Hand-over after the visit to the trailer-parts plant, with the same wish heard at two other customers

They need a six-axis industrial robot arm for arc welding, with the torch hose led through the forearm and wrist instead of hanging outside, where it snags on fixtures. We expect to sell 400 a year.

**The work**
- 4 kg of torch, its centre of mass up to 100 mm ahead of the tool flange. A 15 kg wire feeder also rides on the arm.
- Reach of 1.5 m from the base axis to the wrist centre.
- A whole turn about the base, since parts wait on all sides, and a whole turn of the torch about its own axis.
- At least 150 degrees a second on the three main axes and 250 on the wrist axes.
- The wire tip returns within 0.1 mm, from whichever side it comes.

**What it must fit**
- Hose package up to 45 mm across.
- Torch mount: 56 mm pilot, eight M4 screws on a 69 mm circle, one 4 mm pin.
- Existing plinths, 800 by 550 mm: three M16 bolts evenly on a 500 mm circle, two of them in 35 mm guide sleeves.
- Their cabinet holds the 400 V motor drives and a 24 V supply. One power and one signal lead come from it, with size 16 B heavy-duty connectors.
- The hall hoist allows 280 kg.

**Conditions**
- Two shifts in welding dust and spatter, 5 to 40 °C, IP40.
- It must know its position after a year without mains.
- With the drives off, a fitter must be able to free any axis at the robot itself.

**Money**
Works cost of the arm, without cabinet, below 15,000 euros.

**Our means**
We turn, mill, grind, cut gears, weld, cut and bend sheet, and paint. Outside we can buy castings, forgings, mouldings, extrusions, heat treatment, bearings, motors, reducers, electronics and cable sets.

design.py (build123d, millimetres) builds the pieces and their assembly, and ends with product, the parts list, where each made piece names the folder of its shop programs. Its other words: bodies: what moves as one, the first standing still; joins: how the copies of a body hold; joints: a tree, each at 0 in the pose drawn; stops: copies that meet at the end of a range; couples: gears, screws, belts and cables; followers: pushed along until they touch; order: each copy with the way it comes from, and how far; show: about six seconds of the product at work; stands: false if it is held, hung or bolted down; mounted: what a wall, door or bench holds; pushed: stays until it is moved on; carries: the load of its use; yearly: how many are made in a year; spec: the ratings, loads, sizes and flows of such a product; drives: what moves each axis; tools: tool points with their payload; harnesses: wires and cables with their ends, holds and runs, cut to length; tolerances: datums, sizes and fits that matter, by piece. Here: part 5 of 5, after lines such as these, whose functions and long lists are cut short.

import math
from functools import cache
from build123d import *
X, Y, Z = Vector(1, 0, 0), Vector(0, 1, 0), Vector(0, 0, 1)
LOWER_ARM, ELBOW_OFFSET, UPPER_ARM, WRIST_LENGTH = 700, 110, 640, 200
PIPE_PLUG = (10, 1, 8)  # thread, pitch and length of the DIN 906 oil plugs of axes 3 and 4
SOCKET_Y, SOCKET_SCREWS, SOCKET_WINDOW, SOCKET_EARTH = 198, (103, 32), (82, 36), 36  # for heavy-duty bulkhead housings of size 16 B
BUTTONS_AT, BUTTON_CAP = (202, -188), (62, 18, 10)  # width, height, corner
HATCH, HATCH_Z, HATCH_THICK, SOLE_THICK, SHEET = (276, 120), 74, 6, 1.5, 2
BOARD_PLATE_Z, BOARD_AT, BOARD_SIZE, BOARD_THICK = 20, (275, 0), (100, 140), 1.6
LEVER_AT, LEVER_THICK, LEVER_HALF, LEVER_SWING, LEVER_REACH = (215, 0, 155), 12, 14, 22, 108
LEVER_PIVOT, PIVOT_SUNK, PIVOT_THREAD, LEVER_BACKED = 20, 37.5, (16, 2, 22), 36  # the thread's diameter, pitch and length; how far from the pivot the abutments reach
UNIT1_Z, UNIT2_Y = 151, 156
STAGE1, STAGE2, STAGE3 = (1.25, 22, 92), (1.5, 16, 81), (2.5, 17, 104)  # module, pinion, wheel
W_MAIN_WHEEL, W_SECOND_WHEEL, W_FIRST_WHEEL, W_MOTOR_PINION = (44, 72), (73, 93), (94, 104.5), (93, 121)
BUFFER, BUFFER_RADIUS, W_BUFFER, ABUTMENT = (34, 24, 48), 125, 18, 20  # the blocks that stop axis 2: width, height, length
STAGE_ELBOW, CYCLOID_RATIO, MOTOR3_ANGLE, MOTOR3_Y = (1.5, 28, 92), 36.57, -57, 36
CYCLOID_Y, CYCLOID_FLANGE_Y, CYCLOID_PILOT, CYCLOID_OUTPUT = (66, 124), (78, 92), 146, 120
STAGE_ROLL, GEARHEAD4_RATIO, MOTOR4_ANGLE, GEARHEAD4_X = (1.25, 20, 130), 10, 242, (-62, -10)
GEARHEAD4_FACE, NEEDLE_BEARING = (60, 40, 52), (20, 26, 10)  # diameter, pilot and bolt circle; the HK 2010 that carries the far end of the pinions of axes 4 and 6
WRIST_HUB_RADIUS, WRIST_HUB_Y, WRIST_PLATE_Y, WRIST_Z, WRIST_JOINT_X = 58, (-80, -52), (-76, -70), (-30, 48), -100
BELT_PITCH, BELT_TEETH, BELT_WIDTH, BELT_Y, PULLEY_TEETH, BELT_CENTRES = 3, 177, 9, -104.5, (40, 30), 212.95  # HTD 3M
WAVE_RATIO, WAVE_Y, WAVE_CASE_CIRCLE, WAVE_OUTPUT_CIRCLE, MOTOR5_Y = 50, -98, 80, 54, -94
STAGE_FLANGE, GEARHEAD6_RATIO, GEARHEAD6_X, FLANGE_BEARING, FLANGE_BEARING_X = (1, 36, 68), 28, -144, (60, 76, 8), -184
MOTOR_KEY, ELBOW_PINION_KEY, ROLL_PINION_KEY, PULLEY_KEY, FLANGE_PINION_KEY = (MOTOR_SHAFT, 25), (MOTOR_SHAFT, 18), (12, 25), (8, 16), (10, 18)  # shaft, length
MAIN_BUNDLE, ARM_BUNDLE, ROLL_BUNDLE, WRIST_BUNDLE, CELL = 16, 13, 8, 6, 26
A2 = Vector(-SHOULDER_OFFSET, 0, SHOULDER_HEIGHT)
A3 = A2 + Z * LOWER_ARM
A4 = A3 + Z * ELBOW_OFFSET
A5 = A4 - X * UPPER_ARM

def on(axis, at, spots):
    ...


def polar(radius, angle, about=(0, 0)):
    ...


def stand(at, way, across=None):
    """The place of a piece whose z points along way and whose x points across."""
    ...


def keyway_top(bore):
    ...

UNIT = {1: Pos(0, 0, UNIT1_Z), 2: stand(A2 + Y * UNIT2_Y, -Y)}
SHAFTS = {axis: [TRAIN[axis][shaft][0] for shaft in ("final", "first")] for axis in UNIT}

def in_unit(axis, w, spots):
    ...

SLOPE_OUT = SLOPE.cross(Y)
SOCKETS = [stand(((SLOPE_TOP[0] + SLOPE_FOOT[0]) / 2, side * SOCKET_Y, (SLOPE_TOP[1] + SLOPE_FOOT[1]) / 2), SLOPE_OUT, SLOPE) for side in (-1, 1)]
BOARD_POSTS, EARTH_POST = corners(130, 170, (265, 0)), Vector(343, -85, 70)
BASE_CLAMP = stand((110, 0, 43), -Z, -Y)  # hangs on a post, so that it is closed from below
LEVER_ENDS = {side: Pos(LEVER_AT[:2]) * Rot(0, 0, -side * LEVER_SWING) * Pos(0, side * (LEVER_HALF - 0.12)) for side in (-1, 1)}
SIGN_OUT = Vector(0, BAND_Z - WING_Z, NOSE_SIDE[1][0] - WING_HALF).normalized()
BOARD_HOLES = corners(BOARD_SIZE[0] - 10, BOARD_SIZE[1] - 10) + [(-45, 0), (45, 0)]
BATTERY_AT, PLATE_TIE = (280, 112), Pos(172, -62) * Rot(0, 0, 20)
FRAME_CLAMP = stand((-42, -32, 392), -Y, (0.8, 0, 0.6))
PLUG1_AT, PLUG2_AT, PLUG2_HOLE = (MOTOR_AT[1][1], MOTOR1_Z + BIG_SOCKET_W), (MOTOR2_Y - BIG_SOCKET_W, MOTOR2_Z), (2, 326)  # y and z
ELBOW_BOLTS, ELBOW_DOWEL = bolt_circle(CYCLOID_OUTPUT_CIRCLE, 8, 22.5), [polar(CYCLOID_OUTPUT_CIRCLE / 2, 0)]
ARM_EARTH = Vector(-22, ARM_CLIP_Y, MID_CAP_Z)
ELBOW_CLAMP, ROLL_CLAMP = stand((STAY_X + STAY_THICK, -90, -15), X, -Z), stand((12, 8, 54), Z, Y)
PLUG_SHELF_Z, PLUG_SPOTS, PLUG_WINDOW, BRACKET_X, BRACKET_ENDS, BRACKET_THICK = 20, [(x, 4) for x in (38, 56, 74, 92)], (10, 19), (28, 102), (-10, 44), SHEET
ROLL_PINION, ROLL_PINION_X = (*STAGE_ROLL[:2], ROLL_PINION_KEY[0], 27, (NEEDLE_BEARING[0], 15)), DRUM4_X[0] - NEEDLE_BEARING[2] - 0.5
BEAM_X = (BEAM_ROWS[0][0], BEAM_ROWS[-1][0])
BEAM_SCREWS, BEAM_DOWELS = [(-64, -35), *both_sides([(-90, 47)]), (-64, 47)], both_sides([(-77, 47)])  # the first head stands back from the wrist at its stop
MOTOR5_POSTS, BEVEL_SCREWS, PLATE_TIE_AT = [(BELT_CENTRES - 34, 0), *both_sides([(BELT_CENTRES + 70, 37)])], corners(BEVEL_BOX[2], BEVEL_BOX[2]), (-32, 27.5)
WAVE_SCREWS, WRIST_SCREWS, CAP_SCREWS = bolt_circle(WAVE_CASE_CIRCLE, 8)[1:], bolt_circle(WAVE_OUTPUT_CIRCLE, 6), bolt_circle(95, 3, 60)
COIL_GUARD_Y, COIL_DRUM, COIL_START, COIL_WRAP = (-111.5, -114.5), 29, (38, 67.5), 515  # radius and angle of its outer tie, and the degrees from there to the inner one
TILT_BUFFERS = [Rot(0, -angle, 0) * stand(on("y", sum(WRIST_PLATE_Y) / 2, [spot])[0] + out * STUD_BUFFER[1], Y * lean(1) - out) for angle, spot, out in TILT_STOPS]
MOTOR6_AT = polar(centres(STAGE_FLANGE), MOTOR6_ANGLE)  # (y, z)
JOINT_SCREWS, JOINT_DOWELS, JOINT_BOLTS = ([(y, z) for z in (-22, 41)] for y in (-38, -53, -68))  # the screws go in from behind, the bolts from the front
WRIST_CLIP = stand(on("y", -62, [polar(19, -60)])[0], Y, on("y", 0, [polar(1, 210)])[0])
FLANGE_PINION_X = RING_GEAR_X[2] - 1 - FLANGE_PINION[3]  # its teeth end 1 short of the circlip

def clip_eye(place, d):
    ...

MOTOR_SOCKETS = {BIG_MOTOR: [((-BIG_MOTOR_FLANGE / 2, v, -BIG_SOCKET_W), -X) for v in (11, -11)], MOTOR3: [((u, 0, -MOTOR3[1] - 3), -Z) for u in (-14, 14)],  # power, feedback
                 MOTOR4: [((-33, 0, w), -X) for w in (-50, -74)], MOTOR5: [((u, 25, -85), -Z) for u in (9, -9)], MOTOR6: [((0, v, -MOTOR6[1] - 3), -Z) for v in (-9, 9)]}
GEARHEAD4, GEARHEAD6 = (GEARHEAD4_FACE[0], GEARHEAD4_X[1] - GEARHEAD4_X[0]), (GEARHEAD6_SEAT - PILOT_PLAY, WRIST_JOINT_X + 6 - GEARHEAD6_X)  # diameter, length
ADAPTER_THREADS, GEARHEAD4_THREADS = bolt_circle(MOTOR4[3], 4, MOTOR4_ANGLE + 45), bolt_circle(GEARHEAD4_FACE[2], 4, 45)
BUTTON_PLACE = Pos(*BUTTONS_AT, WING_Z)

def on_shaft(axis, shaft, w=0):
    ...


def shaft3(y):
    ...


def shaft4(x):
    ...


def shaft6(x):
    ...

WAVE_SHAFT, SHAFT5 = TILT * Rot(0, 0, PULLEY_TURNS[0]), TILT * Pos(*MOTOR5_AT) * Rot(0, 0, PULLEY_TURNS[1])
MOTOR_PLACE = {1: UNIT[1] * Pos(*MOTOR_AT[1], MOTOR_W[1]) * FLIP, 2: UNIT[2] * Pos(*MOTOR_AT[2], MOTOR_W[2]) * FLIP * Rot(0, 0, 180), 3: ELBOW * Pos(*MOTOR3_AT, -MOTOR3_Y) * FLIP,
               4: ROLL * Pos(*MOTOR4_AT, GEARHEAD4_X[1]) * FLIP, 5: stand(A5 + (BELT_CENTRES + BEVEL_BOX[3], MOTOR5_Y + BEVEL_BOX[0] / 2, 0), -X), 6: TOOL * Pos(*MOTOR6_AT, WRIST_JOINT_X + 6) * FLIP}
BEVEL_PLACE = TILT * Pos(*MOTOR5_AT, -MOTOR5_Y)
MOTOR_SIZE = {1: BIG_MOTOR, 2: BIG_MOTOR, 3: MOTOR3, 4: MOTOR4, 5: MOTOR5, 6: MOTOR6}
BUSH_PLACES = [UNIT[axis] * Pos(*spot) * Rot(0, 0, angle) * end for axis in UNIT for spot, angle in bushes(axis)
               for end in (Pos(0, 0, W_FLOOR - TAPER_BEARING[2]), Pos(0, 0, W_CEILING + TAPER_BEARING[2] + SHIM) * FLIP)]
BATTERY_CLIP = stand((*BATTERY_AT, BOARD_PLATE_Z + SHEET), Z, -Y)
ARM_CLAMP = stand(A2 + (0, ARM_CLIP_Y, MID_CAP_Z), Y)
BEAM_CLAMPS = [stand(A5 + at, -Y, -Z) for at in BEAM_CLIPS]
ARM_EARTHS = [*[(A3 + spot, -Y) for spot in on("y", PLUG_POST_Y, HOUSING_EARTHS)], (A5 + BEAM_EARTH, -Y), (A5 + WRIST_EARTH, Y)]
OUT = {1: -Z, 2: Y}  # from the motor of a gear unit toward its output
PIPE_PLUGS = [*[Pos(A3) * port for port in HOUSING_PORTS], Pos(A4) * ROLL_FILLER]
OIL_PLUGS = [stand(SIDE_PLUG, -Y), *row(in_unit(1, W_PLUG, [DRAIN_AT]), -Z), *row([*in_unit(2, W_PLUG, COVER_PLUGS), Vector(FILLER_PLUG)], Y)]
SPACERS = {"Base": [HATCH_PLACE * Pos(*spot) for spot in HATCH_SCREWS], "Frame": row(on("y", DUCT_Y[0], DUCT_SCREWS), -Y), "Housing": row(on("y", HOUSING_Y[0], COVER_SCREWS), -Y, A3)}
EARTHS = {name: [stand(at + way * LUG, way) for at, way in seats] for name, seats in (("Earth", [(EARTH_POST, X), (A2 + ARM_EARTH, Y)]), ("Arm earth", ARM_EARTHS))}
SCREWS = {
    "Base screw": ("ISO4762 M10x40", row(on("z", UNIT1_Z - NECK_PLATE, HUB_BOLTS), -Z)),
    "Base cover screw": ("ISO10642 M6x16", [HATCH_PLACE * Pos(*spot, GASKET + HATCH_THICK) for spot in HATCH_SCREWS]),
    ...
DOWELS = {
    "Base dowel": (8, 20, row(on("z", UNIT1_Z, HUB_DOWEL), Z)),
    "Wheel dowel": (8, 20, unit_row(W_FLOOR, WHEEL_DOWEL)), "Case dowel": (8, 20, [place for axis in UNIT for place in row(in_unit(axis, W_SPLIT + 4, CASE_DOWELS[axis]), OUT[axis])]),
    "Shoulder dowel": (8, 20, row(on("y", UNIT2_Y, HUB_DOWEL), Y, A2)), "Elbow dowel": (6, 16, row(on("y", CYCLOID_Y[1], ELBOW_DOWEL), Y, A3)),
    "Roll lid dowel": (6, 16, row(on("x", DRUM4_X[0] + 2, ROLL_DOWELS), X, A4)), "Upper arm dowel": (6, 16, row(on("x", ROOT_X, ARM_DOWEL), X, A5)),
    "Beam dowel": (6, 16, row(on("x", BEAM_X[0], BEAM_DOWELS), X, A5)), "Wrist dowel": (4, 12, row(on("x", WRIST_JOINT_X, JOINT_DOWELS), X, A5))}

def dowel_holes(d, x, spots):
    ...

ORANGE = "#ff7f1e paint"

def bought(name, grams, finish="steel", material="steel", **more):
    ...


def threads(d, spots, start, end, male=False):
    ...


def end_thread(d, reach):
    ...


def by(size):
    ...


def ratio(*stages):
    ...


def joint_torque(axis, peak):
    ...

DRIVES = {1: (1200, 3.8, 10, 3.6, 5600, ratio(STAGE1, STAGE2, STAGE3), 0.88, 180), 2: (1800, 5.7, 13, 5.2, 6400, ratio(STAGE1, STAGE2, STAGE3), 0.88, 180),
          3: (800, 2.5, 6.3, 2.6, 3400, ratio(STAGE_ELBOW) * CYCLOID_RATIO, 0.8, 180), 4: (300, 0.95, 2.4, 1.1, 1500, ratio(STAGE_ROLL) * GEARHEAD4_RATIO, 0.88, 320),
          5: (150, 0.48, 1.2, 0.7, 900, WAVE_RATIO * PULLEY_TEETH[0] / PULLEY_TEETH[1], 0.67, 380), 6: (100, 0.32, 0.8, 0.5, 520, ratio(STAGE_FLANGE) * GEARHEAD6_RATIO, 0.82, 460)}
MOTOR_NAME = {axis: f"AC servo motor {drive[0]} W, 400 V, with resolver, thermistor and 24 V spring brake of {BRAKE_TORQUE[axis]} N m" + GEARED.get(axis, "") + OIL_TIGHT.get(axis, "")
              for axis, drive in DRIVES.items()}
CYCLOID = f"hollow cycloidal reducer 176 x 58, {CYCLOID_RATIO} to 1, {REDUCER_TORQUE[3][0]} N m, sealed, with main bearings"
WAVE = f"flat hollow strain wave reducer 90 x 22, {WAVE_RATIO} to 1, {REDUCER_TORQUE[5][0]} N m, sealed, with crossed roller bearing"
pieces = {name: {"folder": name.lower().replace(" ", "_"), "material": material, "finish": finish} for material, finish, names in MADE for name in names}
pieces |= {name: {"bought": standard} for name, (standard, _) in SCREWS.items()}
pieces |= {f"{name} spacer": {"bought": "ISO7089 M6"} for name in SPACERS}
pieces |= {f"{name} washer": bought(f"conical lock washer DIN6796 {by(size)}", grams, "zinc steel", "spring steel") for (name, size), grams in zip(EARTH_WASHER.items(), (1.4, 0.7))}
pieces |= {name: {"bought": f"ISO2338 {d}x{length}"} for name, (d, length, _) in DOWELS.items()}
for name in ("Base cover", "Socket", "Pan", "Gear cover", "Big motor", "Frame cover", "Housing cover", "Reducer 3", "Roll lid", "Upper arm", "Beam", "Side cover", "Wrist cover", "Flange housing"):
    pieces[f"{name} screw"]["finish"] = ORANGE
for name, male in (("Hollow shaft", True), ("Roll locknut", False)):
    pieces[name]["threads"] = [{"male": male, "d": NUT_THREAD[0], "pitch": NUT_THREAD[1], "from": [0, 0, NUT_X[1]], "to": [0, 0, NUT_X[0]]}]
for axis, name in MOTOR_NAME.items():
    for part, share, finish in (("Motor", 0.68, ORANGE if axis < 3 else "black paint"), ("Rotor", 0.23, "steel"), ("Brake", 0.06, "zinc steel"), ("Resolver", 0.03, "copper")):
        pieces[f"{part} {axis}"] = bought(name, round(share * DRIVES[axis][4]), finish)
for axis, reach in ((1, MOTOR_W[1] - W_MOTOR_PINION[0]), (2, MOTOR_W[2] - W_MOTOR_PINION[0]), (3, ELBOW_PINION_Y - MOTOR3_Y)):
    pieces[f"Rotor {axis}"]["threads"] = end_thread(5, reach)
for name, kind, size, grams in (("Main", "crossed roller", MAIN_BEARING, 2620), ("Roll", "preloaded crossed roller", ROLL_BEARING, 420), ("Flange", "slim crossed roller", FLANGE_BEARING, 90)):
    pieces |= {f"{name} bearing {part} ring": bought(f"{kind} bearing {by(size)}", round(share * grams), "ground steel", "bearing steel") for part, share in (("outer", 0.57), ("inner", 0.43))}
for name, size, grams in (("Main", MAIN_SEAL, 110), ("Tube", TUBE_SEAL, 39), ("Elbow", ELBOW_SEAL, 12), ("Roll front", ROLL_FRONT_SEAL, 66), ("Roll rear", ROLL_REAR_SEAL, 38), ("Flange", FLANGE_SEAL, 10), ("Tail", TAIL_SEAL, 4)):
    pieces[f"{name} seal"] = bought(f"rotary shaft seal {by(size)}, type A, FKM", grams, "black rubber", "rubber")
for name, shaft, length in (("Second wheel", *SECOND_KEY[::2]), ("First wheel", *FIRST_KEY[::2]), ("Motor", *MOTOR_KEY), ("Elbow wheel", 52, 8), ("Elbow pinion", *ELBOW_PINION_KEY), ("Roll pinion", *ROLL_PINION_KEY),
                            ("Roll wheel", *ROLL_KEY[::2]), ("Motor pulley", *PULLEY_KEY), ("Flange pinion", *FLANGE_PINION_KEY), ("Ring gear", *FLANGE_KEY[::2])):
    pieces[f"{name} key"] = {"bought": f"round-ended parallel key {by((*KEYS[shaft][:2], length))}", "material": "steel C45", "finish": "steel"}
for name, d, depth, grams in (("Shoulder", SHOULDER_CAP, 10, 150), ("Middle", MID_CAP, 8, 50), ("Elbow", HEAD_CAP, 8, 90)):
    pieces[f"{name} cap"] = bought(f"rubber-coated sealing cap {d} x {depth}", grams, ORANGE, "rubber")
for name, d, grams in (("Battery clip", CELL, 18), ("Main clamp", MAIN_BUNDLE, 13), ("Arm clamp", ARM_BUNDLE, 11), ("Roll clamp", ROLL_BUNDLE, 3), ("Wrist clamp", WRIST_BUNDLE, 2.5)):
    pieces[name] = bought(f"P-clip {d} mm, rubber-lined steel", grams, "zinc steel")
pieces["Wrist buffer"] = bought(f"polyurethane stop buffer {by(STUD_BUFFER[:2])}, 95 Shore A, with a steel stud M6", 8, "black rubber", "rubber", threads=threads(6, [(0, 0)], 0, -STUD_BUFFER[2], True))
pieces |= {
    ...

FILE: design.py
    "Pipe plug": bought("hexagon socket pipe plug DIN906 M10x1, steel", 3.5, ORANGE, threads=[dict(threads(PIPE_PLUG[0], [(0, 0)], 0, -PIPE_PLUG[2], True)[0], pitch=PIPE_PLUG[1])]),
    "Pulley set screw": bought("set screw M4 x 5 of the timing pulley", 0.4, threads=threads(4, [(0, 0)], 0, 5, True)),
    "Pinion washer": bought("wide washer 5.3 x 20 x 1.5", 3), "Shim": bought("shim ring DIN988 28 x 40 x 0.5", 2), "Circlip": bought("external circlip DIN471 57 x 2", 12, "blackened steel", "spring steel", flexible=True),
    "Roll pinion washer": bought("wide washer 4.3 x 16 x 1", 1.5), "Flange pinion washer": bought("wide washer 4.3 x 16 x 1", 1.5),
    "Lever screw": bought("low-head shoulder screw 20 x 50, M16, 12.9", 180, threads=[dict(threads(PIVOT_THREAD[0], [(0, 0)], 0, -PIVOT_THREAD[2], True)[0], pitch=PIVOT_THREAD[1])]),
    "Oil plug": bought("screw plug DIN908 M16x1.5, steel, hexagon socket 8", 22, ORANGE, threads=threads(16, [(0, 0)], 0, -12, True)),
    "Battery": bought("lithium battery pack 3.6 V 8.5 Ah, size C, protected, with leads", 58, "blue plastic", "plastic"),
    "Warning sign": bought("aluminium warning sign 80 x 50 x 2, printed PROP THE ARM BEFORE YOU FREE AXIS 2 OR 3", 21, "#ffcc00 paint", "aluminium"),
    "Power socket": bought("heavy-duty bulkhead connector 16 B, 40 poles and leading PE contact, 500 V 16 A, with protective cap", 320, ORANGE, "aluminium"),
    "Signal socket": bought("heavy-duty bulkhead connector 16 B, 16 poles, screened, 24 V supply inlet, with protective cap", 300, ORANGE, "aluminium"),
    "Taper bearing cup": bought("taper roller bearing 30203, 17 x 40 x 13.25", 25, "ground steel", "bearing steel"),
    "Taper bearing cone": bought("taper roller bearing 30203, 17 x 40 x 13.25", 50, "ground steel", "bearing steel"),
    "Guard spacer": bought("round spacer 3.2 x 6 x 5, brass", 0.9, "brass", "brass"), "Support ring": bought("support washer DIN988 S 17 x 24 x 1.5, hardened", 2.6, "ground steel", "spring steel"),
    "V-ring": bought("V-ring seal 170, slim, NBR", 22, "black rubber", "rubber"),
    "Needle bearing": bought(f"drawn cup needle roller bearing HK2010, {by(NEEDLE_BEARING)}", 12, "ground steel", "bearing steel"),
    "Buffer": bought(f"polyurethane block buffer {by(BUFFER)}, 95 Shore A, bonded to a steel back with an M6 thread", 62, "black rubber", "rubber", threads=threads(6, [(0, 0)], 0, 12)),
    "Reducer 3 case": bought(CYCLOID, 2900, ORANGE), "Reducer 3 input": bought(CYCLOID, 500),
    "Reducer 3 carrier": bought(CYCLOID, 5100, ORANGE, threads=threads(8, ELBOW_BOLTS, CYCLOID_Y[1], CYCLOID_Y[1] - 19)),
    "Reducer 4 case": bought(MOTOR_NAME[4], 480, threads=threads(5, GEARHEAD4_THREADS, 0, -10) + threads(4, ADAPTER_THREADS, -GEARHEAD4[1], 7 - GEARHEAD4[1])),
    "Reducer 4 carrier": bought(MOTOR_NAME[4], 400, threads=end_thread(4, GEARHEAD4_X[0] - ROLL_PINION_X)),
    "Reducer 5 case": bought(WAVE, 330), "Reducer 5 wave generator": bought(WAVE, 130),
    "Bevel gearbox case": bought(MOTOR_NAME[5], 210, "aluminium", "aluminium", threads=threads(4, BEVEL_SCREWS, 0, -9)), "Bevel gearbox shaft": bought(MOTOR_NAME[5], 75),
    "Reducer 5 output": bought(WAVE, 340, threads=threads(4, WRIST_SCREWS, WRIST_PLATE_Y[0], WRIST_PLATE_Y[0] - 8)),
    "Reducer 6 case": bought(MOTOR_NAME[6], 220), "Reducer 6 carrier": bought(MOTOR_NAME[6], 180, threads=end_thread(4, GEARHEAD6_X - FLANGE_PINION_X)),
    "Motor pulley": bought("flanged timing pulley, round-tooth 3 mm, 30 teeth, 9 wide, bore 8 with keyway, one set screw", 24, "aluminium", "aluminium", threads=[{"male": False, "d": 4, "pitch": 0.7, "from": [keyway_top(PULLEY_KEY[0]), 0, 9.5], "to": [10, 0, 9.5]}]),
    "Reducer pulley": bought("timing pulley HTD 3M, 40 teeth, 9 mm belt, bore 20 with a flat", 26, "aluminium", "aluminium"),
    "Belt": bought(f"timing belt round-tooth 3 mm, 9 wide, endless, {BELT_TEETH * BELT_PITCH} long, {BELT_TEETH} teeth", 14, "black rubber", "rubber", flexible=True)}
COUNTS = {name: len(entry[-1]) for name, entry in (SCREWS | DOWELS).items()} | {f"{name} spacer": len(places) for name, places in SPACERS.items()} | dict.fromkeys(("Oil plug", "Plug ring"), len(OIL_PLUGS))
COUNTS |= {"Eccentric bush": len(BUSH_PLACES), "Support ring": 4, "Pipe plug": len(PIPE_PLUGS)} | {f"{name} washer": len(places) for name, places in EARTHS.items()} | dict.fromkeys(("Wrist buffer", "Guard spacer"), 2)


def copies(*names, axis=None):
    """The copies of these pieces; with axis, only those in the gear unit of axis 1 or 2."""
    found = []
    for name in names:
        count = COUNTS.get(name, 2 if axis else 1)
        first, last = ((axis - 1) * count // 2, axis * count // 2) if axis else (0, count)
        found += [name] if name not in pieces else [f"{name}-{k + 1}" for k in range(first, last)]
    return found


def stator(axis):
    return [f"{part} {axis}-1" for part in ("Motor", "Brake", "Resolver")]


def tapers(part, axis, *which):
    return [f"Taper bearing {part}-{4 * axis - 4 + k}" for k in which]


def output_side(axis):
    return copies("Output hub", "Hub shim", "Cable tube", "Main wheel", "Main bearing inner ring", "Main wheel screw", "Wheel dowel", axis=axis)


def case_side(axis):
    return [*copies("Main bearing outer ring", "Clamp ring", "Clamp ring screw", "Main seal", "Tube seal", "Case dowel", "Motor O-ring", "Big motor screw", "Eccentric bush", axis=axis),
            *tapers("cup", axis, 1, 2, 3, 4), f"Shim-{2 * axis - 1}", f"Shim-{2 * axis}", *stator(axis)]


def pinion_fixing(axis):
    return [f"Motor key-{axis}" if axis in UNIT else "Elbow pinion key-1", f"Pinion washer-{axis}", f"Pinion screw-{axis}"]


bodies = {
    "base": ["Base-1", *output_side(1)],
    "stop lever": ["Stop lever-1"], "button cap": ["Button cap-1"],
    "frame": [*copies("Frame", "Frame gasket", "Frame cover", "Frame cover screw", "Oil pan", "Pan bolt", "Pan screw", "Gear cover", "Gear cover screw", "V-ring", "Main clamp-2", "Clamp screw-3",
                      "Buffer-1", "Buffer-2", "Buffer screw-1", "Buffer screw-2", "Oil plug", "Plug ring", "Frame spacer", "Terminal cover", "Terminal cover screw",
                      "Motor collar", "Plug hood", "Hood gasket", "Plug hood screw"), *case_side(1), *case_side(2)],
    "lower arm": [*copies("Lower arm", "Shoulder washer", "Shoulder screw", "Shoulder dowel", "Shoulder cap", "Middle cap", "Elbow cap", "Arm clamp-1", "Clamp screw-4", "Reducer 3 carrier", "Elbow tube",
                          "Elbow washer", "Elbow screw", "Elbow dowel", "Earth screw-2", "Earth washer-2"), *output_side(2)],
    "arm housing": copies("Arm housing", "Housing gasket", "Housing cover", "Housing cover screw", "Plug bracket", "Bracket screw", "Arm clamp-2", "Clamp screw-5", "Roll clamp-1", "Stop pin", "Stop set screw", "Stop sleeve",
                          "Housing spacer", "Front gasket", "Cone gasket", "Motor 3 O-ring", "Motor 4 screw", "Pipe plug", "Arm earth screw-1", "Arm earth screw-2", "Arm earth washer-1", "Arm earth washer-2",
                          "Reducer 3 case", "Reducer 3 screw", "Elbow seal", *stator(3), "Motor 3 screw", *stator(4), "Reducer 4 case", "Reducer 4 screw", "Roll lid", "Roll lid screw", "Roll lid dowel",
                          "Roll bearing outer ring", "Roll clamp ring", "Roll ring screw", "Needle bearing-1", "Clip stay", "Stay screw", "Clamp nut-2", "Roll front seal", "Roll rear seal", "Inlet cone", "Cone screw", "Inlet ring", "Hose liner"),
    "upper arm": copies("Upper arm", "Upper arm screw", "Upper arm dowel", "Hollow shaft", "Roll wheel", "Roll wheel key", "Roll locknut", "Locknut set screw", "Roll bearing inner ring",
                        "Side cover", "Side cover screw", "Roll clamp-2", "Wrist clamp-1", "Beam clip screw", "Motor plate", "Motor plate screw", *stator(5), "Bevel gearbox case", "Motor 5 screw", "Belt", "Coil guard", "Coil guard screw",
                        "Pivot housing", "Beam screw", "Beam dowel", "Pivot cap", "Pivot cap screw", "Reducer 5 case", "Reducer 5 screw", "Roll stop pin", "Roll stop sleeve", "Wrist buffer", "Arm earth screw-3", "Arm earth washer-3"),
    "wrist": copies("Wrist arm", "Wrist screw", "Reducer 5 output", "Wire tube", "Wrist clamp-2", "Wrist clip screw", "Wrist cover", "Wrist cover screw", "Wrist gasket", "Flange housing", "Flange housing screw", "Reducer 6 case", *stator(6), "Motor 6 screw",
                    "Flange bearing outer ring", "Needle bearing-2", "Flange seal", "Tail seal", "Bearing retainer", "Retainer screw", "Flange housing bolt", "Wrist dowel", "Arm earth screw-4", "Arm earth washer-4"),
    "flange": copies("Tool flange", "Flange bearing inner ring", "Ring gear", "Ring gear key", "Circlip"),
    "input 3": copies("Reducer 3 input", "Elbow wheel", "Elbow wheel key"), "rotor 3": copies("Rotor 3", "Elbow pinion", *pinion_fixing(3)),
    "pinion 4": copies("Reducer 4 carrier", "Roll pinion", "Roll pinion key", "Roll pinion washer", "Roll pinion screw"), "rotor 4": ["Rotor 4-1"],
    "input 5": copies("Reducer 5 wave generator", "Reducer pulley"), "pulley 5": copies("Bevel gearbox shaft", "Motor pulley", "Motor pulley key", "Pulley set screw"), "rotor 5": ["Rotor 5-1"],
    "pinion 6": copies("Reducer 6 carrier", "Flange pinion", "Flange pinion key", "Flange pinion washer", "Flange pinion screw"), "rotor 6": ["Rotor 6-1"]}


def hinge(name, carrier, at, axis, moves=None, **more):
    return {"name": name, "type": "hinge", "on": carrier, "moves": moves or name, "at": list(at), "axis": list(axis), **more}


def couple(follows, drive, factor, *between, **more):
    return {"follows": follows, "drive": drive, "ratio": factor, "between": copies(*between), **more}


# The ranges are the controller's. A little beyond them axis 1 meets its stop lever, and axes 2 to 5 their buffers; axis 6 carries no wire and needs none.
joints = [
    hinge("axis 1", "base", Z * (UNIT1_Z + 30), Z, "frame", range=[-180, 180]), hinge("axis 2", "frame", A2, -Y, "lower arm", range=[-90, 150]),
    hinge("axis 3", "lower arm", A3, -Y, "arm housing", range=[-238, 79]), hinge("axis 4", "arm housing", A4, X, "upper arm", range=[-155, 155]),
    hinge("axis 5", "upper arm", A5, -Y, "wrist", range=[-90, 135]), hinge("axis 6", "wrist", A5 - X * WRIST_LENGTH, X, "flange", range=[-200, 200]),
    hinge("stop lever", "base", LEVER_AT, Z, range=[-LEVER_SWING, LEVER_SWING]),
    {"name": "button cap", "type": "slide", "on": "base", "moves": "button cap", "at": list(BUTTON_PLACE.position), "axis": list(Z), "range": [0, BUTTON_CAP[1]], "comes_out": True,
     "holds_by": ["Button cap-1", "Centring piece-1"]},
    hinge("input 3", "arm housing", A3 + Y * 70, -Y), hinge("rotor 3", "arm housing", MOTOR_PLACE[3].position, -Y),
    hinge("pinion 4", "arm housing", shaft4(GEARHEAD4_X[0]).position, X), hinge("rotor 4", "arm housing", MOTOR_PLACE[4].position, X),
    hinge("input 5", "upper arm", A5 + Y * WAVE_Y, -Y), hinge("pulley 5", "upper arm", BEVEL_PLACE.position, -Y), hinge("rotor 5", "upper arm", MOTOR_PLACE[5].position, X),
    hinge("pinion 6", "wrist", shaft6(GEARHEAD6_X).position, X), hinge("rotor 6", "wrist", MOTOR_PLACE[6].position, X)]
couples = [
    couple("input 3", "axis 3", CYCLOID_RATIO, "Reducer 3 input", "Reducer 3 carrier", unit=True), couple("rotor 3", "input 3", -ratio(STAGE_ELBOW), "Elbow pinion", "Elbow wheel"),
    couple("pinion 4", "axis 4", -ratio(STAGE_ROLL), "Roll pinion", "Roll wheel"), couple("rotor 4", "pinion 4", GEARHEAD4_RATIO, "Rotor 4", "Reducer 4 carrier", unit=True),
    couple("input 5", "axis 5", -WAVE_RATIO, "Reducer 5 wave generator", "Reducer 5 output", unit=True),
    couple("pulley 5", "input 5", PULLEY_TEETH[0] / PULLEY_TEETH[1], "Motor pulley", "Reducer pulley", belt="Belt-1"), couple("rotor 5", "pulley 5", 1, "Rotor 5", "Bevel gearbox shaft", unit=True),
    couple("pinion 6", "axis 6", -ratio(STAGE_FLANGE), "Flange pinion", "Ring gear"), couple("rotor 6", "pinion 6", GEARHEAD6_RATIO, "Rotor 6", "Reducer 6 carrier", unit=True)]
pressed = [
    *[(f"Standoff-{k + 1}", "Board plate") for k in range(len(BOARD_HOLES))], ("Base dowel", "Output hub-1"), ("Shoulder dowel", "Output hub-2"), ("V-ring", "Gear cover"),
    ("Clamp nut-1", "Board plate"), ("Clamp nut-2", "Clip stay"), ("Needle bearing-1", "Roll lid"), ("Needle bearing-2", "Flange housing"), ("Wire tube", "Wrist arm"),
    ("Stop pin", "Arm housing"), ("Stop sleeve", "Stop pin"), ("Roll stop pin", "Upper arm"), ("Roll stop sleeve", "Roll stop pin"),
    ("Wrist dowel-1", "Flange housing"), ("Wrist dowel-2", "Flange housing"),
    ("Shoulder cap", "Lower arm"), ("Middle cap", "Lower arm"), ("Elbow cap", "Lower arm"), ("Elbow tube", "Reducer 3 carrier"), ("Elbow seal", "Arm housing"),
    ("Roll front seal", "Roll lid"), ("Roll rear seal", "Arm housing"), ("Roll lid dowel-1", "Arm housing"), ("Roll lid dowel-2", "Arm housing"),
    ("Inlet ring", "Inlet cone"), ("Hose liner", "Inlet ring"), ("Upper arm dowel", "Hollow shaft"), ("Beam dowel-1", "Upper arm"), ("Beam dowel-2", "Upper arm"),
    ("Elbow pinion", "Rotor 3"), ("Roll pinion", "Reducer 4 carrier"), ("Flange pinion", "Reducer 6 carrier"),
    ("Reducer pulley", "Reducer 5 wave generator"), ("Ring gear", "Tool flange"), ("Flange seal", "Bearing retainer"), ("Tail seal", "Flange housing")]
LID = {1: "Oil pan-1", 2: "Gear cover-1"}
for axis in UNIT:
    final, first, rotor = f"final shaft {axis}", f"first shaft {axis}", f"rotor {axis}"
    bodies |= {final: copies("Final pinion shaft", "Second wheel", "Second wheel key", *tapers("cone", axis, 1, 2), axis=axis),
               first: copies("First pinion shaft", "First wheel", "First wheel key", "Support ring", *tapers("cone", axis, 3, 4), axis=axis),
               rotor: [f"Rotor {axis}-1", f"Motor pinion-{axis}", *pinion_fixing(axis)]}
    joints += [hinge(name, "frame", on_shaft(axis, shaft, W_FIRST_WHEEL[0]).position, -OUT[axis]) for name, shaft in ((final, "final"), (first, "first"), (rotor, "motor"))]
    couples += [couple(final, f"axis {axis}", ratio(STAGE3) * (1 if axis == 1 else -1), f"Final pinion shaft-{axis}", f"Main wheel-{axis}"),
                couple(first, final, -ratio(STAGE2), f"First pinion shaft-{axis}", f"Second wheel-{axis}"), couple(rotor, first, -ratio(STAGE1), f"Motor pinion-{axis}", f"First wheel-{axis}")]
    pressed += [(f"Cable tube-{axis}", f"Output hub-{axis}"), (f"Second wheel-{axis}", f"Final pinion shaft-{axis}"), (f"First wheel-{axis}", f"First pinion shaft-{axis}"),
                (f"Main seal-{axis}", LID[axis]), (f"Tube seal-{axis}", "Frame"), (f"Wheel dowel-{axis}", f"Output hub-{axis}"), *[(dowel, "Frame") for dowel in copies("Case dowel", axis=axis)],
                (f"Motor pinion-{axis}", f"Rotor {axis}"), *zip(copies("Eccentric bush", axis=axis), 2 * [LID[axis], "Frame"]),
                *zip(tapers("cone", axis, 1, 3, 2, 4), 2 * [f"Final pinion shaft-{axis}", f"First pinion shaft-{axis}"])]


# ---------------------------------------------------------------- order of assembly
def put(way, travel, *names, axis=None):
    return {"put": copies(*names, axis=axis), "from": list(way), "travel": travel}


def group(name, first, *steps):
    return {"group": name, "steps": [{"put": copies(*first)}, *steps]}


def sideways(place):
    """The way from which a key is laid into its shaft."""
    return place.x_axis.direction


def screwed_in(name, places, travel=15):
    return [put(place.z_axis.direction, travel, copy) for copy, place in zip(copies(name), places)]


def motor_steps(axis, pinion, place, out, *more):
    """Each pinion is warmed to 150 degrees and drawn on by the thread in the shaft's end, so that no bearing takes the force."""
    key, washer, screw = pinion_fixing(axis)
    return group(f"motor {axis}", [*stator(axis), f"Rotor {axis}"], put(sideways(place), 20, key), put(out, 30, pinion), put(out, 20, washer), put(out, 20, screw), *more)


def gear_unit_steps(axis):
    out, bush, rings = OUT[axis], copies("Eccentric bush", axis=axis), copies("Support ring", axis=axis)
    final, first = in_unit(axis, 0, SHAFTS[axis])
    shafts = [group(f"{shaft} shaft {axis}", [f"{shaft.title()} pinion shaft-{axis}"], put(sideways(on_shaft(axis, shaft)), 20, f"{wheel} wheel key-{axis}"), put(-out, 60, f"{wheel} wheel-{axis}"), *more,
                    *[put(way, 30, cone) for way, cone in zip((out, -out), tapers("cone", axis, *cones))], *last)
              for shaft, wheel, cones, more, last in (("final", "Second", (1, 2), [], []),
                                                      ("first", "First", (3, 4), [put(out, 30, rings[0]), put(-out, 30, rings[1])], [put((final - first).normalized(), 70, f"@final shaft {axis}")]))]
    return [
        *shafts,
        group(f"hub {axis}", [f"Output hub-{axis}"], put(-out, 40, "Hub shim", "Cable tube", "Wheel dowel", axis=axis)),
        group(f"output {axis}", [LID[axis]], put(-out, 60, "Main seal", axis=axis), put(-out, 40, *bush[::2]), put(-out, 40, *tapers("cup", axis, 1, 3)),
              put(-out, 50, "Main bearing outer ring", "Main bearing inner ring", axis=axis), put(-out, 30, "Clamp ring", axis=axis), put(-out, 40, "Clamp ring screw", axis=axis),
              put(out, 140, f"@hub {axis}"), put(-out, 100, "Main wheel", axis=axis), put(-out, 110, "Main wheel screw", axis=axis)),
        motor_steps(axis, f"Motor pinion-{axis}", on_shaft(axis, "motor"), out, *[put(-sideways(MOTOR_PLACE[2]), 30, "Motor collar")] * (axis == 2)),
        put(out, 130, f"Tube seal-{axis}", *bush[1::2]), put(out, 130, f"Shim-{2 * axis - 1}", f"Shim-{2 * axis}"), put(out, 130, *tapers("cup", axis, 2, 4)),
        put(out, 130, f"@first shaft {axis}"), put(out, 70, "Case dowel", axis=axis), put(out, 130, f"@output {axis}"),
        put(out, 80, *(("Pan bolt", "Pan screw") if axis == 1 else ("Gear cover screw",))),
        put(-out, 360, "Motor O-ring", axis=axis), put(-out, 420, f"@motor {axis}"), put(-out, 360, "Big motor screw", axis=axis)]

order = [
    {"put": ["Base-1"]}, put(Z, 30, "Stop lever"), put(Z, 80, "Lever screw"),
    group("frame", ["Frame"], *gear_unit_steps(1), *gear_unit_steps(2), put(-Y, 30, "Plug ring-1"), put(-Y, 30, "Oil plug-1"), put(-Z, 60, "Plug ring-2"), put(-Z, 60, "Oil plug-2"),
          put(Y, 60, "Plug ring-3", "Plug ring-4", "Plug ring-5"), put(Y, 60, "Oil plug-3", "Oil plug-4", "Oil plug-5", "V-ring", "Buffer-1", "Buffer-2"), *screwed_in("Buffer screw", SCREWS["Buffer screw"][1], 35), put(Y, 40, "Shoulder dowel"), put(-Z, 40, "Base dowel")),
    put(Z, 60, "@frame"), put(-Z, 180, "Base screw"),
    group("reducer 3", ["Reducer 3 case", "Reducer 3 carrier", "Reducer 3 input"], put(Y, 100, "Elbow tube", "Elbow dowel"), put(X, 80, "Elbow wheel key"), put(-Y, 30, "Elbow wheel")),  # the tube is pressed with a ring anvil under the carrier
    motor_steps(3, "Elbow pinion", shaft3(0), Y),
    group("motor 4", [*stator(4), "Rotor 4", "Reducer 4 case", "Reducer 4 carrier"], put(X, 110, "Motor 4 screw"), put(sideways(shaft4(0)), 50, "Roll pinion key"), put(-X, 30, "Roll pinion"),
          put(-X, 20, "Roll pinion washer"), put(-X, 20, "Roll pinion screw")),
    group("roll shaft", ["Roll lid"], put(-X, 30, "Roll front seal"), put(X, 40, "Roll bearing outer ring", "Roll bearing inner ring"), put(X, 30, "Roll clamp ring", "Needle bearing-1"), put(X, 30, "Roll ring screw"),
          put(-X, 110, "Hollow shaft"), put(Y, 70, "Roll wheel key"), put(X, 70, "Roll wheel"), put(X, 40, "Roll locknut"), put(Y, 60, "Locknut set screw"), put(-X, 30, "Upper arm dowel")),
    group("liner", ["Inlet ring"], put(-X, 20, "Hose liner")), group("cone", ["Inlet cone"], put(-Z, 20, "Cone gasket")), group("stay", ["Clip stay"], put(-X, 20, "Clamp nut-2")),
    group("reducer 5", ["Reducer 5 case", "Reducer 5 output", "Reducer 5 wave generator"], put(-Y, 30, "Reducer pulley")),
    group("motor 5", [*stator(5), "Rotor 5", "Bevel gearbox case", "Bevel gearbox shaft"], put(sideways(SHAFT5), 50, "Motor pulley key"), put(-Y, 40, "Motor plate"), put(-Y, 40, "Motor 5 screw", "Motor pulley"), put(sideways(SHAFT5), 60, "Pulley set screw")),
    group("retainer", ["Bearing retainer"], put(X, 20, "Flange seal")),
    group("flange", ["Tool flange"], put(X, 60, "@retainer"), put(X, 50, "Flange bearing outer ring", "Flange bearing inner ring"), put(Y, 30, "Ring gear key"), put(X, 40, "Ring gear"), put(X, 30, "Circlip")),
    group("motor 6", [*stator(6), "Rotor 6", "Reducer 6 case", "Reducer 6 carrier"], put(sideways(shaft6(0)), 40, "Flange pinion key"), put(-X, 30, "Flange pinion"),
          put(-X, 20, "Flange pinion washer"), put(-X, 20, "Flange pinion screw")),
    group("axis 6", ["Flange housing"], put(-X, 50, "Tail seal"), put(X, 90, "Needle bearing-2"), put(-X, 50, "@flange"), put(-X, 40, "Retainer screw"), put(X, 90, "@motor 6"), put(X, 130, "Motor 6 screw", "Wrist dowel"),
          put(X, 130, "Wrist gasket")),
    group("upper arm", ["Upper arm"], put(-X, 30, "Beam dowel"), put(-X, 30, "Pivot housing"), put(-X, 27, "Beam screw"),
          put(X, 40, "Roll stop pin"), put(X, 30, "Roll stop sleeve"), *screwed_in("Wrist buffer", TILT_BUFFERS), put(Y, 70, "@reducer 5"), put(Y, 60, "Reducer 5 screw"),
          put(-Y, 110, "@motor 5"), {"put": ["Belt-1"], "in_place": "threaded"}, put(-Y, 60, "Motor plate screw"),
          put(Y, 40, "Wrist arm"), put(Y, 100, "Wrist screw"), put(-Y, 70, "Wire tube", "Coil guard"), put(-Y, 30, "Coil guard screw"),
          put(-X, 130, "@axis 6"), put(X, 20, "Flange housing screw"), put(-X, 80, "Flange housing bolt")),
    group("arm", ["Arm housing"], put(Y, 70, "Elbow seal", "Stop pin"), put(-X, 40, "Stop set screw"), put(Y, 80, "@reducer 3"), put(Y, 70, "Reducer 3 screw", "Stop sleeve"),
          put(-Y, 160, "Motor 3 O-ring"), put(-Y, 180, "@motor 3"), put(-Y, 160, "Motor 3 screw"),
          put(Z, 200, "Plug bracket"), put(-Y, 14, "Bracket screw-1", "Bracket screw-2"), put(X, 15, "@stay"), put(X, 20, "Stay screw"),
          put(X, 30, "Front gasket"), put(X, 300, "@motor 4"), put(X, 250, "@cone"), put(-X, 90, "Reducer 4 screw", "Cone screw"), put(-X, 80, "Roll rear seal", "Roll lid dowel"), put(-X, 80, "@roll shaft"),
          put(-X, 80, "Roll lid screw"), *screwed_in("Pipe plug", PIPE_PLUGS), put(-X, 30, "@upper arm"), put(-X, 30, "Upper arm screw"), put(X, 470, "@liner"),
          put(Y, 40, "Lower arm"), put(Y, 110, "Elbow washer"), put(Y, 140, "Elbow screw")),
    put(Y, 40, "@arm"), put(Y, 80, "Shoulder washer"), put(Y, 110, "Shoulder screw"),
    group("measurement unit", ["Board plate"], put(-Z, 20, "Clamp nut-1"), put(Z, 20, *[f"Standoff-{k + 1}" for k in range(len(BOARD_HOLES))], "Battery clip-1"),
          put(X, 70, "Battery"), put(Z, 40, "Clamp screw-2"), put(Z, 30, "Measurement board"), put(Z, 30, "Board screw")),
    put(-Z, 70, "@measurement unit"), put(-Z, 40, "Board plate screw"), put(SLOPE_OUT, 60, "Power socket", "Signal socket"), put(SLOPE_OUT, 60, "Socket screw"),
    put(Z, 20, "Centring piece"), put(Z, 20, "Brake release board"), put(Z, 20, "Guard spacer"), put(Z, 20, "Button guard"), put(Z, 35, "Button unit screw"),
    put(SIGN_OUT, 20, "Warning sign"), put(SIGN_OUT, 20, "Sign screw"),
    put(-Y, 60, "Arm earth washer-1", "Arm earth washer-2", "Arm earth washer-3"), put(Y, 90, "Arm earth washer-4", "Earth washer-2"), put(X, 60, "Earth washer-1"),
    put(-Y, 60, "Arm earth screw-1", "Arm earth screw-2", "Arm earth screw-3"), put(Y, 90, "Arm earth screw-4", "Earth screw-2"), put(X, 60, "Earth screw-1"),
    # The harnesses are laid now; then each clip is spread, put round its bundle and screwed shut
    put(-Z, 50, "Main clamp-1"), put(-Z, 60, "Clamp screw-1"),
    put(-Y, 180, "Main clamp-2"), put(-Y, 180, "Clamp screw-3"), put(Y, 80, "Arm clamp-1"), put(Y, 90, "Clamp screw-4"), put(X, 10, "Arm clamp-2"), put(X, 220, "Clamp screw-5"),
    put(Z, 30, "Roll clamp-1"), put(Z, 30, "Bracket screw-3"), put(-Y, 90, "Roll clamp-2", "Wrist clamp-1"), put(-Y, 90, "Beam clip screw"),
    put(Y, 50, "Wrist clamp-2"), put(Y, 50, "Wrist clip screw"),
    put(-Y, 180, "Terminal cover"), put(-Y, 180, "Terminal cover screw"), group("hood", ["Plug hood"], put(-X, 20, "Hood gasket")), put(Z, 60, "@hood"), put(Z, 60, "Plug hood screw"),
    put(Z, 25, "Button cap"), put(-Z, 20, "Sole plate"), put(-Z, 20, "Sole screw"), put(X, 40, "Base gasket"), put(X, 40, "Base spacer"), put(X, 40, "Base cover"), put(X, 40, "Base cover screw"),
    put(-Y, 110, "Frame gasket"), put(-Y, 110, "Frame spacer"), put(-Y, 110, "Frame cover"), put(-Y, 110, "Frame cover screw"), put(Y, 50, "Shoulder cap", "Middle cap", "Elbow cap"),
    put(-Y, 180, "Housing gasket"), put(-Y, 180, "Housing spacer"), put(-Y, 180, "Housing cover"), put(-Y, 200, "Housing cover screw"), put(-Y, 40, "Side cover", "Pivot cap"), put(-Y, 50, "Side cover screw", "Pivot cap screw"),
    put(Y, 130, "Wrist cover"), put(Y, 130, "Wrist cover screw")]

# ---------------------------------------------------------------- wiring
# The drives stand in the cabinet, whose two-channel stop circuit cuts motor power and RELEASE, so that all brakes close. Each rail has its fuse there.
# Power socket: 400 V phases from drives 1 to 6 (3.6, 5.2, 2.6, 1.1, 0.7 and 0.5 A; 12 A peak), through the main harness to each motor's power plug.
# Earth comes only by the socket's leading contact: one of its terminals goes to the base, the other to a welded splice with the earths of all motors and arms.
# Base, lower arm, arm housing, upper arm and wrist have earth screws, bonded by a lead of their own; the frame is earthed through motors 1 and 2.
# Power socket: 24 V, 2 A for the brakes, switched (RELEASE) and steady (+24VB), to the brake release board, which feeds each brake through its motor's power plug.
# The board clamps each coil at 33 V, so that a brake closes in about 25 ms. A button releases it through two transistors in series; SENSE shows the cabinet if either has shorted.
# In a power cut the 24 V battery box plugs into the power socket in place of the cabinet's lead: plus on 37, minus on 38 and on the brakes' returns, 29 to 34.
# Signal socket: 24 V, 0.15 A and the RS-422 link to the measurement board, which reads each resolver and thermistor through its motor's feedback plug.
# Battery: 3.6 V for the turn counts. Motors 5 and 6 hang on the wrist harness, behind the four plug pairs in the arm housing.
# Every feedback lead is four thin pairs, each screened from plug to plug; the screens are earthed at the signal socket.
# The braid is loose, so that each wire and cable twists on its own; each clip is closed with its axis in the middle of its range.
# Axis 1 twists 280 of its run by 640 degrees a metre and axis 3 twists 235 by 670; no wire or pair is over 1.8 across, and these take 1000. At axis 5 the harness bends as a flat coil.
BOND = "AWG16 flex PTFE 600 V green-yellow"
PHASE_WIRE = {1: "AWG18", 2: "AWG18", 3: "AWG20", 4: "AWG22", 5: "AWG22", 6: "AWG22"}
BRAKE_PIN, BRAKE_AMPS = dict(zip(DRIVES, (1, 4, 5, 6, 9, 10))), dict(zip(DRIVES, (0.41, 0.41, 0.33, 0.25, 0.2, 0.17)))


def lead(origin, *points):
    return [list(Vector(origin) + point) for point in points]


def motor_plugs(axis, *kinds):
    place = MOTOR_PLACE[axis]
    return {f"{name}{axis}": {"on": f"Motor {axis}-1", "by": kind, "at": list((place * Pos(at)).position), "out": list((place * stand(at, out)).z_axis.direction), "row": list(Z if axis in (3, 4) else -OUT.get(axis, Y)),
                              "keyed": "coding rib and axis number"}
            for name, kind, (at, out) in zip(("power", "feedback"), kinds, MOTOR_SOCKETS[MOTOR_SIZE[axis]])}


def bracket_plugs(way):
    names = [(f"{name} pair{axis}", kind) for name, kind in (("power", "Micro-Fit 2x3"), ("feedback", "Micro-Fit 2x5")) for axis in (5, 6)]
    return {name: {"on": "Plug bracket-1", "by": kind, "at": list(A3 + (*spot, PLUG_SHELF_Z + 1)), "out": list(way), "row": list(Y), "keyed": "coding rib and axis number", **({"mates": f"Main.{name}"} if way == Z else {})}
            for (name, kind), spot in zip(names, PLUG_SPOTS)}


def insert(copy, place, columns, rows, earths=()):
    """The cage clamps behind a base socket, and the terminals of its earth contact."""
    spots = {str(i * rows + j + 1): (6 * (i - (columns - 1) / 2), 5 * (j - (rows - 1) / 2)) for i in range(columns) for j in range(rows)}
    spots |= {name: (side * SOCKET_EARTH, 0) for name, side in zip(earths, (-1, 1))}
    return {"on": copy, "by": "spring", "at": list((place * Pos(0, 0, -20)).position), "out": list(-SLOPE_OUT), "pins": {name: list((place * Pos(*spot, -20)).position) for name, spot in spots.items()}}


def clamped(copy, place, d, screw):
    return {"by": copy, "at": list(clip_eye(place, d)), "along": list(place.y_axis.direction), "after": screw}


def arm_earth(number, out):
    at, way = ARM_EARTHS[number - 1]
    return {"on": f"Arm earth screw-{number}", "by": "ring M5", "at": list(at), "out": list(out), "row": list(way)}


def breakout(at, along):
    return {"at": list(at), "along": list(along)}


def covered(cover, *via):
    return {"via": list(via), "cover": cover}


def power_wires(axis, source, plug, size, brake_size="AWG22"):
    """Three phases, earth and the brake's two leads of one motor."""
    starts = [f"{source}.{pin}" for pin in range(1, 7)]
    if source == "socket":
        starts = [*[f"socket.{4 * axis - k}" for k in (3, 2, 1)], "earth splice.1", f"socket.{28 + axis}", f"buttons.{BRAKE_PIN[axis]}"]
    nets = [(f"U{axis}", "brown"), (f"V{axis}", "black"), (f"W{axis}", "grey"), ("PE", "green-yellow"), ("GND", "blue"), (f"BRAKE{axis}", "red")]
    loads = [(size, DRIVES[axis][3])] * 3 + [(size, 0)] + [(brake_size, BRAKE_AMPS[axis])] * 2
    return [[net, start, f"{plug}.{k + 1}", f"{gauge} flex PTFE 600 V {colour}", amps] for k, (start, (net, colour), (gauge, amps)) in enumerate(zip(starts, nets, loads))]


def screen(*pins):
    return ["SCREEN", *map(str, pins), "screen", 0]


def feedback_cores(axis):
    """Four pairs and the screen. One amplifier excites axes 1 to 3, another axes 4 to 6."""
    nets = [name + pole for name in (f"EXC{'AB'[axis > 3]}", f"SIN{axis}", f"COS{axis}") for pole in "+-"] + [f"PTC{axis - 1}", f"PTC{axis}" if axis < 6 else "GND"]
    return [[net, str(k + 1), str(k + 1), colour, 0.04] for k, (net, colour) in enumerate(zip(nets, ("white", "brown", "green", "yellow", "grey", "pink", "blue", "red")))] + [screen(9, 9), screen(10, 10)]


def feedback_pairs(axis, start, end):
    cores = feedback_cores(axis)
    return [{"kind": "2x0.08 screened twisted pair for torsion, FEP 600 V", "d": 1.8, "from": start, "to": end, "cores": [*cores[k:k + 2], cores[8 + k // 4]]} for k in (0, 2, 4, 6)]


BOARD_COPY, UP_DUCT = "Measurement board-1", FRAME_CLAMP.y_axis.direction
main_harness = {
    "name": "Main", "after": "Earth screw-1",
    "ends": {"socket": insert("Power socket-1", SOCKETS[0], 10, 4, ("PE1", "PE2")), "earth splice": {"by": "splice", "at": [262, -160, 22], "along": list(X)}, "buttons": {"board": "Brake release board-1", "ref": "J1"},
             "earth": {"on": "Earth screw-1", "by": "ring M6", "at": list(EARTH_POST), "out": list(-Y), "row": list(X)},
             "arm earth": {"on": "Earth screw-2", "by": "ring M6", "at": list(A2 + ARM_EARTH), "out": list(Z), "row": list(Y)},
             "housing earth": arm_earth(1, Vector(-0.6, 0, 0.8)),
             **{f"board{axis}": {"board": BOARD_COPY, "ref": f"J{axis + 1}", "keyed": "axis number and cut length"} for axis in DRIVES},
             **{name: end for axis in (1, 2, 3, 4) for name, end in motor_plugs(axis, "Mini-Fit 2x3", "Micro-Fit 2x5").items()}, **bracket_plugs(-Z)},
    "holds": {"wing": breakout((215, -165, 42), (-0.8, 0.6, 0)), "plate": {"tie": "Board plate-1", **breakout(PLATE_TIE.position + Z * (BOARD_PLATE_Z + SHEET + 6), PLATE_TIE.y_axis.direction)},
              "board": breakout((175, 0, 42), -X), "fork": breakout((130, 0, 32), -X), "base": clamped("Main clamp-1", BASE_CLAMP, MAIN_BUNDLE, "Clamp screw-1"),
              "frame": clamped("Main clamp-2", FRAME_CLAMP, MAIN_BUNDLE, "Clamp screw-3"), "duct": breakout(clip_eye(FRAME_CLAMP, MAIN_BUNDLE) + UP_DUCT * 20, UP_DUCT),
              "arm": clamped("Arm clamp-1", ARM_CLAMP, ARM_BUNDLE, "Clamp screw-4"), "elbow": clamped("Arm clamp-2", Pos(A3) * ELBOW_CLAMP, ARM_BUNDLE, "Clamp screw-5"),
              "bay": breakout(A3 + (42, -88, -19), Y)},
    "runs": [["socket", 95, "wing"], ["buttons", 85, "wing"], ["wing", 55, "earth splice"], ["earth", 165, [325, -124, 60], [262, -135, 45], "wing"], ["arm", 60, "arm earth"], covered("ties", "wing", 120, "plate", 80, "fork"),
             *[[f"board{axis}", length, [280, 20 * axis - 70, 78], "board"] for axis, length in zip(DRIVES, (185, 175, 175, 175, 175, 185))], ["board", 48, "fork", 20, "base"],
             covered("braid", "base", 460, [30, 0, 60], [0, 0, 150], [0, 0, 275], [-8, -25, 340], "frame", 20, "duct"),
             *[covered("braid", "duct", 270, [-50, -25, 445], [-5, 0, 435], [40, 30, 370], [80, *PLUG1_AT], end) for end in ("power1", "feedback1")],
             *[covered("braid", "duct", length, [-78, -15, 425], [-72, 8, 385], [-95, 2, 332], [-145, *PLUG2_HOLE], [-170, -2, 295], end) for end, length in (("power2", 290), ("feedback2", 316))],
             covered("braid", "duct", 665, *lead(A2, (50, -35, -30), (0, 30, 0), (0, 150, 0), (0, 205, 60), (0, 195, 200)), "arm"),
             covered("braid", "arm", 620, *lead(A3, (0, 175, -180), (0, 172, -55), (0, 120, 0), (0, 45, 0), (0, -30, -12)), "elbow"),
             *[["elbow", length, *lead(A3, *way), end] for end, length, way in (
                 ("power3", 115, [(2, -118, -28), (20, -130, -58)]), ("feedback3", 130, [(6, -120, -24), (38, -126, -52)]),
                 ("power4", 105, [(4, -116, -6), (22, -120, 14)]), ("feedback4", 130, [(8, -120, -8), (40, -122, 12)]), ("bay", 85, [(5, -114, -16), (20, -120, -17), (36, -112, -18)]))],
             *[["bay", length, *lead(A3, *way), end] for end, length, way in (
                 ("power pair5", 115, [(38, -18, -19)]), ("power pair6", 115, [(55, -18, -19)]), ("feedback pair5", 125, [(54, -55, -19), (73, -22, -19)]),
                 ("feedback pair6", 135, [(62, -60, -19), (91, -22, -19)]), ("housing earth", 148, [(70, -55, -27), (98, -5, -26), (101, 17, -10)]))]],
    "wires": [*[wire for axis in DRIVES for wire in power_wires(axis, "socket", f"power{' pair' * (axis > 4)}{axis}", PHASE_WIRE[axis])],
              ["+24VB", "socket.37", "buttons.2", "AWG20 red", 2], ["GND", "socket.38", "buttons.3", "AWG20 blue", 2], ["RELEASE", "socket.39", "buttons.8", "AWG20 orange", 2], ["SENSE", "socket.40", "buttons.7", "AWG22 white", 0.01],
              ["PE", "socket.PE2", "earth.1", "2.5 mm2 green-yellow"], ["PE", "socket.PE1", "earth splice.1", "2.5 mm2 green-yellow"], ["PE", "earth splice.1", "arm earth.1", BOND], ["PE", "earth splice.1", "housing earth.1", BOND]],
    "cables": [pair for axis in DRIVES for pair in feedback_pairs(axis, f"board{axis}", f"feedback{' pair' * (axis > 4)}{axis}")]}


def in_coil(radius, angle, y=COIL_GUARD_Y[1] - 3.3):
    return on("y", y, [polar(radius, angle)])[0]


def coil_tie(copy, radius, angle):
    return {"tie": copy, **breakout(A5 + in_coil(radius, angle), in_coil(1, angle + 90, 0))}


COIL_END = (COIL_DRUM / 2 + 3.3, COIL_START[1] + COIL_WRAP)
COIL = [in_coil(radius, COIL_START[1] + 40 * k) for k, radius in enumerate((37.5, 36.5, 35, 33, 31, 29, 27, 25.5, 24, 22.5, 20.5, 18.5), 1)]
wrist_harness = {
    "name": "Wrist", "after": "Earth screw-1",
    "ends": {**bracket_plugs(Z), **{name: end | {"fitted_in_place": True} for axis in (5, 6) for name, end in motor_plugs(axis, "Micro-Fit 2x3", "Micro-Fit 2x5").items()},
             "housing earth": arm_earth(2, Vector(-0.6, 0, 0.8)), "beam earth": arm_earth(3, -X), "wrist earth": arm_earth(4, Vector(0.96, 0, -0.28)) | {"fitted_in_place": True}},
    "holds": {"housing": clamped("Roll clamp-1", Pos(A3) * ROLL_CLAMP, ROLL_BUNDLE, "Bracket screw-3"), "root": clamped("Roll clamp-2", BEAM_CLAMPS[1], ROLL_BUNDLE, "Beam clip screw-2"),
              "beam": clamped("Wrist clamp-1", BEAM_CLAMPS[0], WRIST_BUNDLE, "Beam clip screw-1"), "wrist": clamped("Wrist clamp-2", Pos(A5) * WRIST_CLIP, WRIST_BUNDLE, "Wrist clip screw-1"),
              "plate": {"tie": "Motor plate-1", **breakout((BEVEL_PLACE * Pos(*PLATE_TIE_AT, -1.5)).position, X)}, "guard": coil_tie("Coil guard-1", *COIL_START), "drum": coil_tie("Wire tube-1", *COIL_END)},
    "runs": [*[[end, length, "housing"] for end, length in zip(bracket_plugs(Z), (50, 65, 80, 100))], ["housing earth", 115, *lead(A3, (95, 14, 46), (60, 14, 58)), "housing"],
             covered("braid", "housing", 335, *lead(A4, (-20, 5, -42), (-50, 0, -35), (-110, -22, -27), (-170, -35, -5), (-215, -50, 18)), "root"),
             *[["root", length, *lead(A5, *way), end] for end, length, way in (
                 ("power5", 105, [(383, -59, 14), (383, -61, -12), (370, -62, -25)]), ("feedback5", 110, [(382, -64, 16), (385, -76, -8), (370, -80, -25)]), ("beam earth", 90, [(385, -62, 12), (394, -67, -22)]))],
             covered("tape", "root", 222, *lead(A5, (375, -62, 25), (335, -74, 25), (285, -84, 25), (230, -88, 27)), "plate", 68, "beam"),
             covered("braid", "beam", 129, *lead(A5, (95, -100, -1), (62, -106, -3), (46, -110, -1), (37, -115, 7), (32, -118, 19)), "guard", 249, *lead(A5, *COIL), "drum"),
             ["drum", 105, *lead(A5, (-5.5, -119.5, -17), (1.5, -121.5, -15), (5.5, -121, -8.5), (4.5, -117.5, -2), (0, -110, 1), (0, -73, -0.5), (2, -62, -4)), "wrist"],
             ["wrist", 48, *lead(A5, (13, -59, -33), (4, -61, -40)), "wrist earth"],
             *[["wrist", length, *lead(A5, (21, -59, -30), (34, -60, -23), (41, -59, z - 12), (37, -52, z - 1)), end] for end, length, z in (("power6", 100, MOTOR6_AT[1] + 9), ("feedback6", 82, MOTOR6_AT[1] - 9))]],
    "wires": [*[wire for axis in (5, 6) for wire in power_wires(axis, f"power pair{axis}", f"power{axis}", "AWG26", "AWG26")],
              ["PE", "housing earth.1", "beam earth.1", BOND], ["PE", "beam earth.1", "wrist earth.1", BOND]],
    "cables": [pair for axis in (5, 6) for pair in feedback_pairs(axis, f"feedback pair{axis}", f"feedback{axis}")]}
signal_lead = {
    "name": "Signal", "after": "Earth screw-1", "ends": {"socket": insert("Signal socket-1", SOCKETS[1], 4, 2), "board": {"board": BOARD_COPY, "ref": "J1"}},
    "runs": [covered("twisted", "socket", 220, [255, 170, 45], [240, 110, 70], [239, 70, 78], "board")],
    "wires": [[net, f"socket.{k + 1}", f"board.{k + 1}", f"AWG24 {colour}", 0.15]
              for k, (net, colour) in enumerate(zip(("+24V", "GND", "SDI+", "SDI-", "SDO+", "SDO-", "SCREEN"), ("red", "blue", "white", "brown", "green", "yellow", "black")))]}
battery_lead = {
    "name": "Battery", "after": "Board screw-1",
    "ends": {"cell": {"on": "Battery-1", "by": "lead", "at": list(clip_eye(BATTERY_CLIP, CELL) - X * 26), "out": list(-X)}, "board": {"board": BOARD_COPY, "ref": "J8"}},
    "runs": [["cell", 145, [225, 100, 40], [220, 40, 52], "board"]], "wires": [["VBAT", "cell.1", "board.1", "AWG26 red", 0.01], ["GND", "cell.2", "board.2", "AWG26 black", 0.01]]}
harnesses = [main_harness, wrist_harness, signal_lead, battery_lead]

product = {
    "name": "Six-axis hollow-arm welding robot, 4 kg, 1.5 m",
    "yearly": 400,
    "pieces": pieces, "bodies": bodies, "joints": joints, "couples": couples, "order": order, "harnesses": harnesses,
    "joins": [[*copies(*pair), "press"] for pair in pressed] + [["Battery-1", "Battery clip-1", "clamp"]]
    + [["Elbow wheel-1", "Reducer 3 input-1", "glue"]]  # oil-proof anaerobic retaining compound for 175 C, in bore and keyway; the key carries the torque
    + [["Front gasket-1", "Arm housing-1", "glue"], ["Cone gasket-1", "Inlet cone-1", "glue"], ["Motor collar-1", "Motor 2-1", "glue"], ["Hood gasket-1", "Plug hood-1", "glue"]],  # cut from self-adhesive foam
    "tolerances": {"together": [["Frame", "Oil pan"], ["Frame", "Gear cover"], ["Arm housing", "Roll lid"]]}  # each lid stays with the case that it was reamed on
    | {"Upper arm": dowel_holes(6, BEAM_X[0] + 3, BEAM_DOWELS), "Pivot housing": dowel_holes(6, BEAM_X[0] - 3, BEAM_DOWELS),
       "Wrist arm": dowel_holes(4, WRIST_JOINT_X + 3, JOINT_DOWELS), "Flange housing": dowel_holes(4, WRIST_JOINT_X - 3, JOINT_DOWELS)},
    "stops": [{"joint": "stop lever", "at": -side * LEVER_SWING, "between": ["Stop lever-1", "Base-1"]} for side in LEVER_ENDS],
    "followers": [{"joint": "stop lever", "between": ["Stop lever-1", "Oil pan-1"], "pushed": True}],
    "drives": [{"joint": f"axis {axis}", "by": [f"Motor {axis}-1", f"Rotor {axis}-1"], "rated": joint_torque(axis, 0), "peak": joint_torque(axis, 1), "speed": DRIVES[axis][-1], "brake": True} for axis in DRIVES],
    "carries": [{"on": ["Tool flange-1"], "newtons": 40}, {"on": ["Arm housing-1"], "newtons": 150}],  # torch and wire feeder
    "tools": [{"on": "Tool flange-1", "at": list(A5 - X * WRIST_LENGTH), "payload_kg": 4}],
    "show": [{"move": {"axis 1": -35, "axis 2": 30, "axis 3": 10, "axis 5": 50}, "seconds": 1.4},
             {"move": {"axis 1": 30, "axis 2": 40, "axis 3": -5, "axis 4": -30, "axis 5": 58, "axis 6": -180}, "seconds": 1.6},
             {"move": {"axis 4": 40, "axis 5": 80, "axis 6": 180}, "seconds": 1.6},
             {"move": {f"axis {axis}": 0 for axis in DRIVES}, "seconds": 1.6}],
    "stands": False, "mounted": ["Base-1"],
    "spec": {"grams": 250000, "ip": 40, "volts": 400}}  # the motors run on 400 V from the cabinet; 24 V feeds boards and brakes
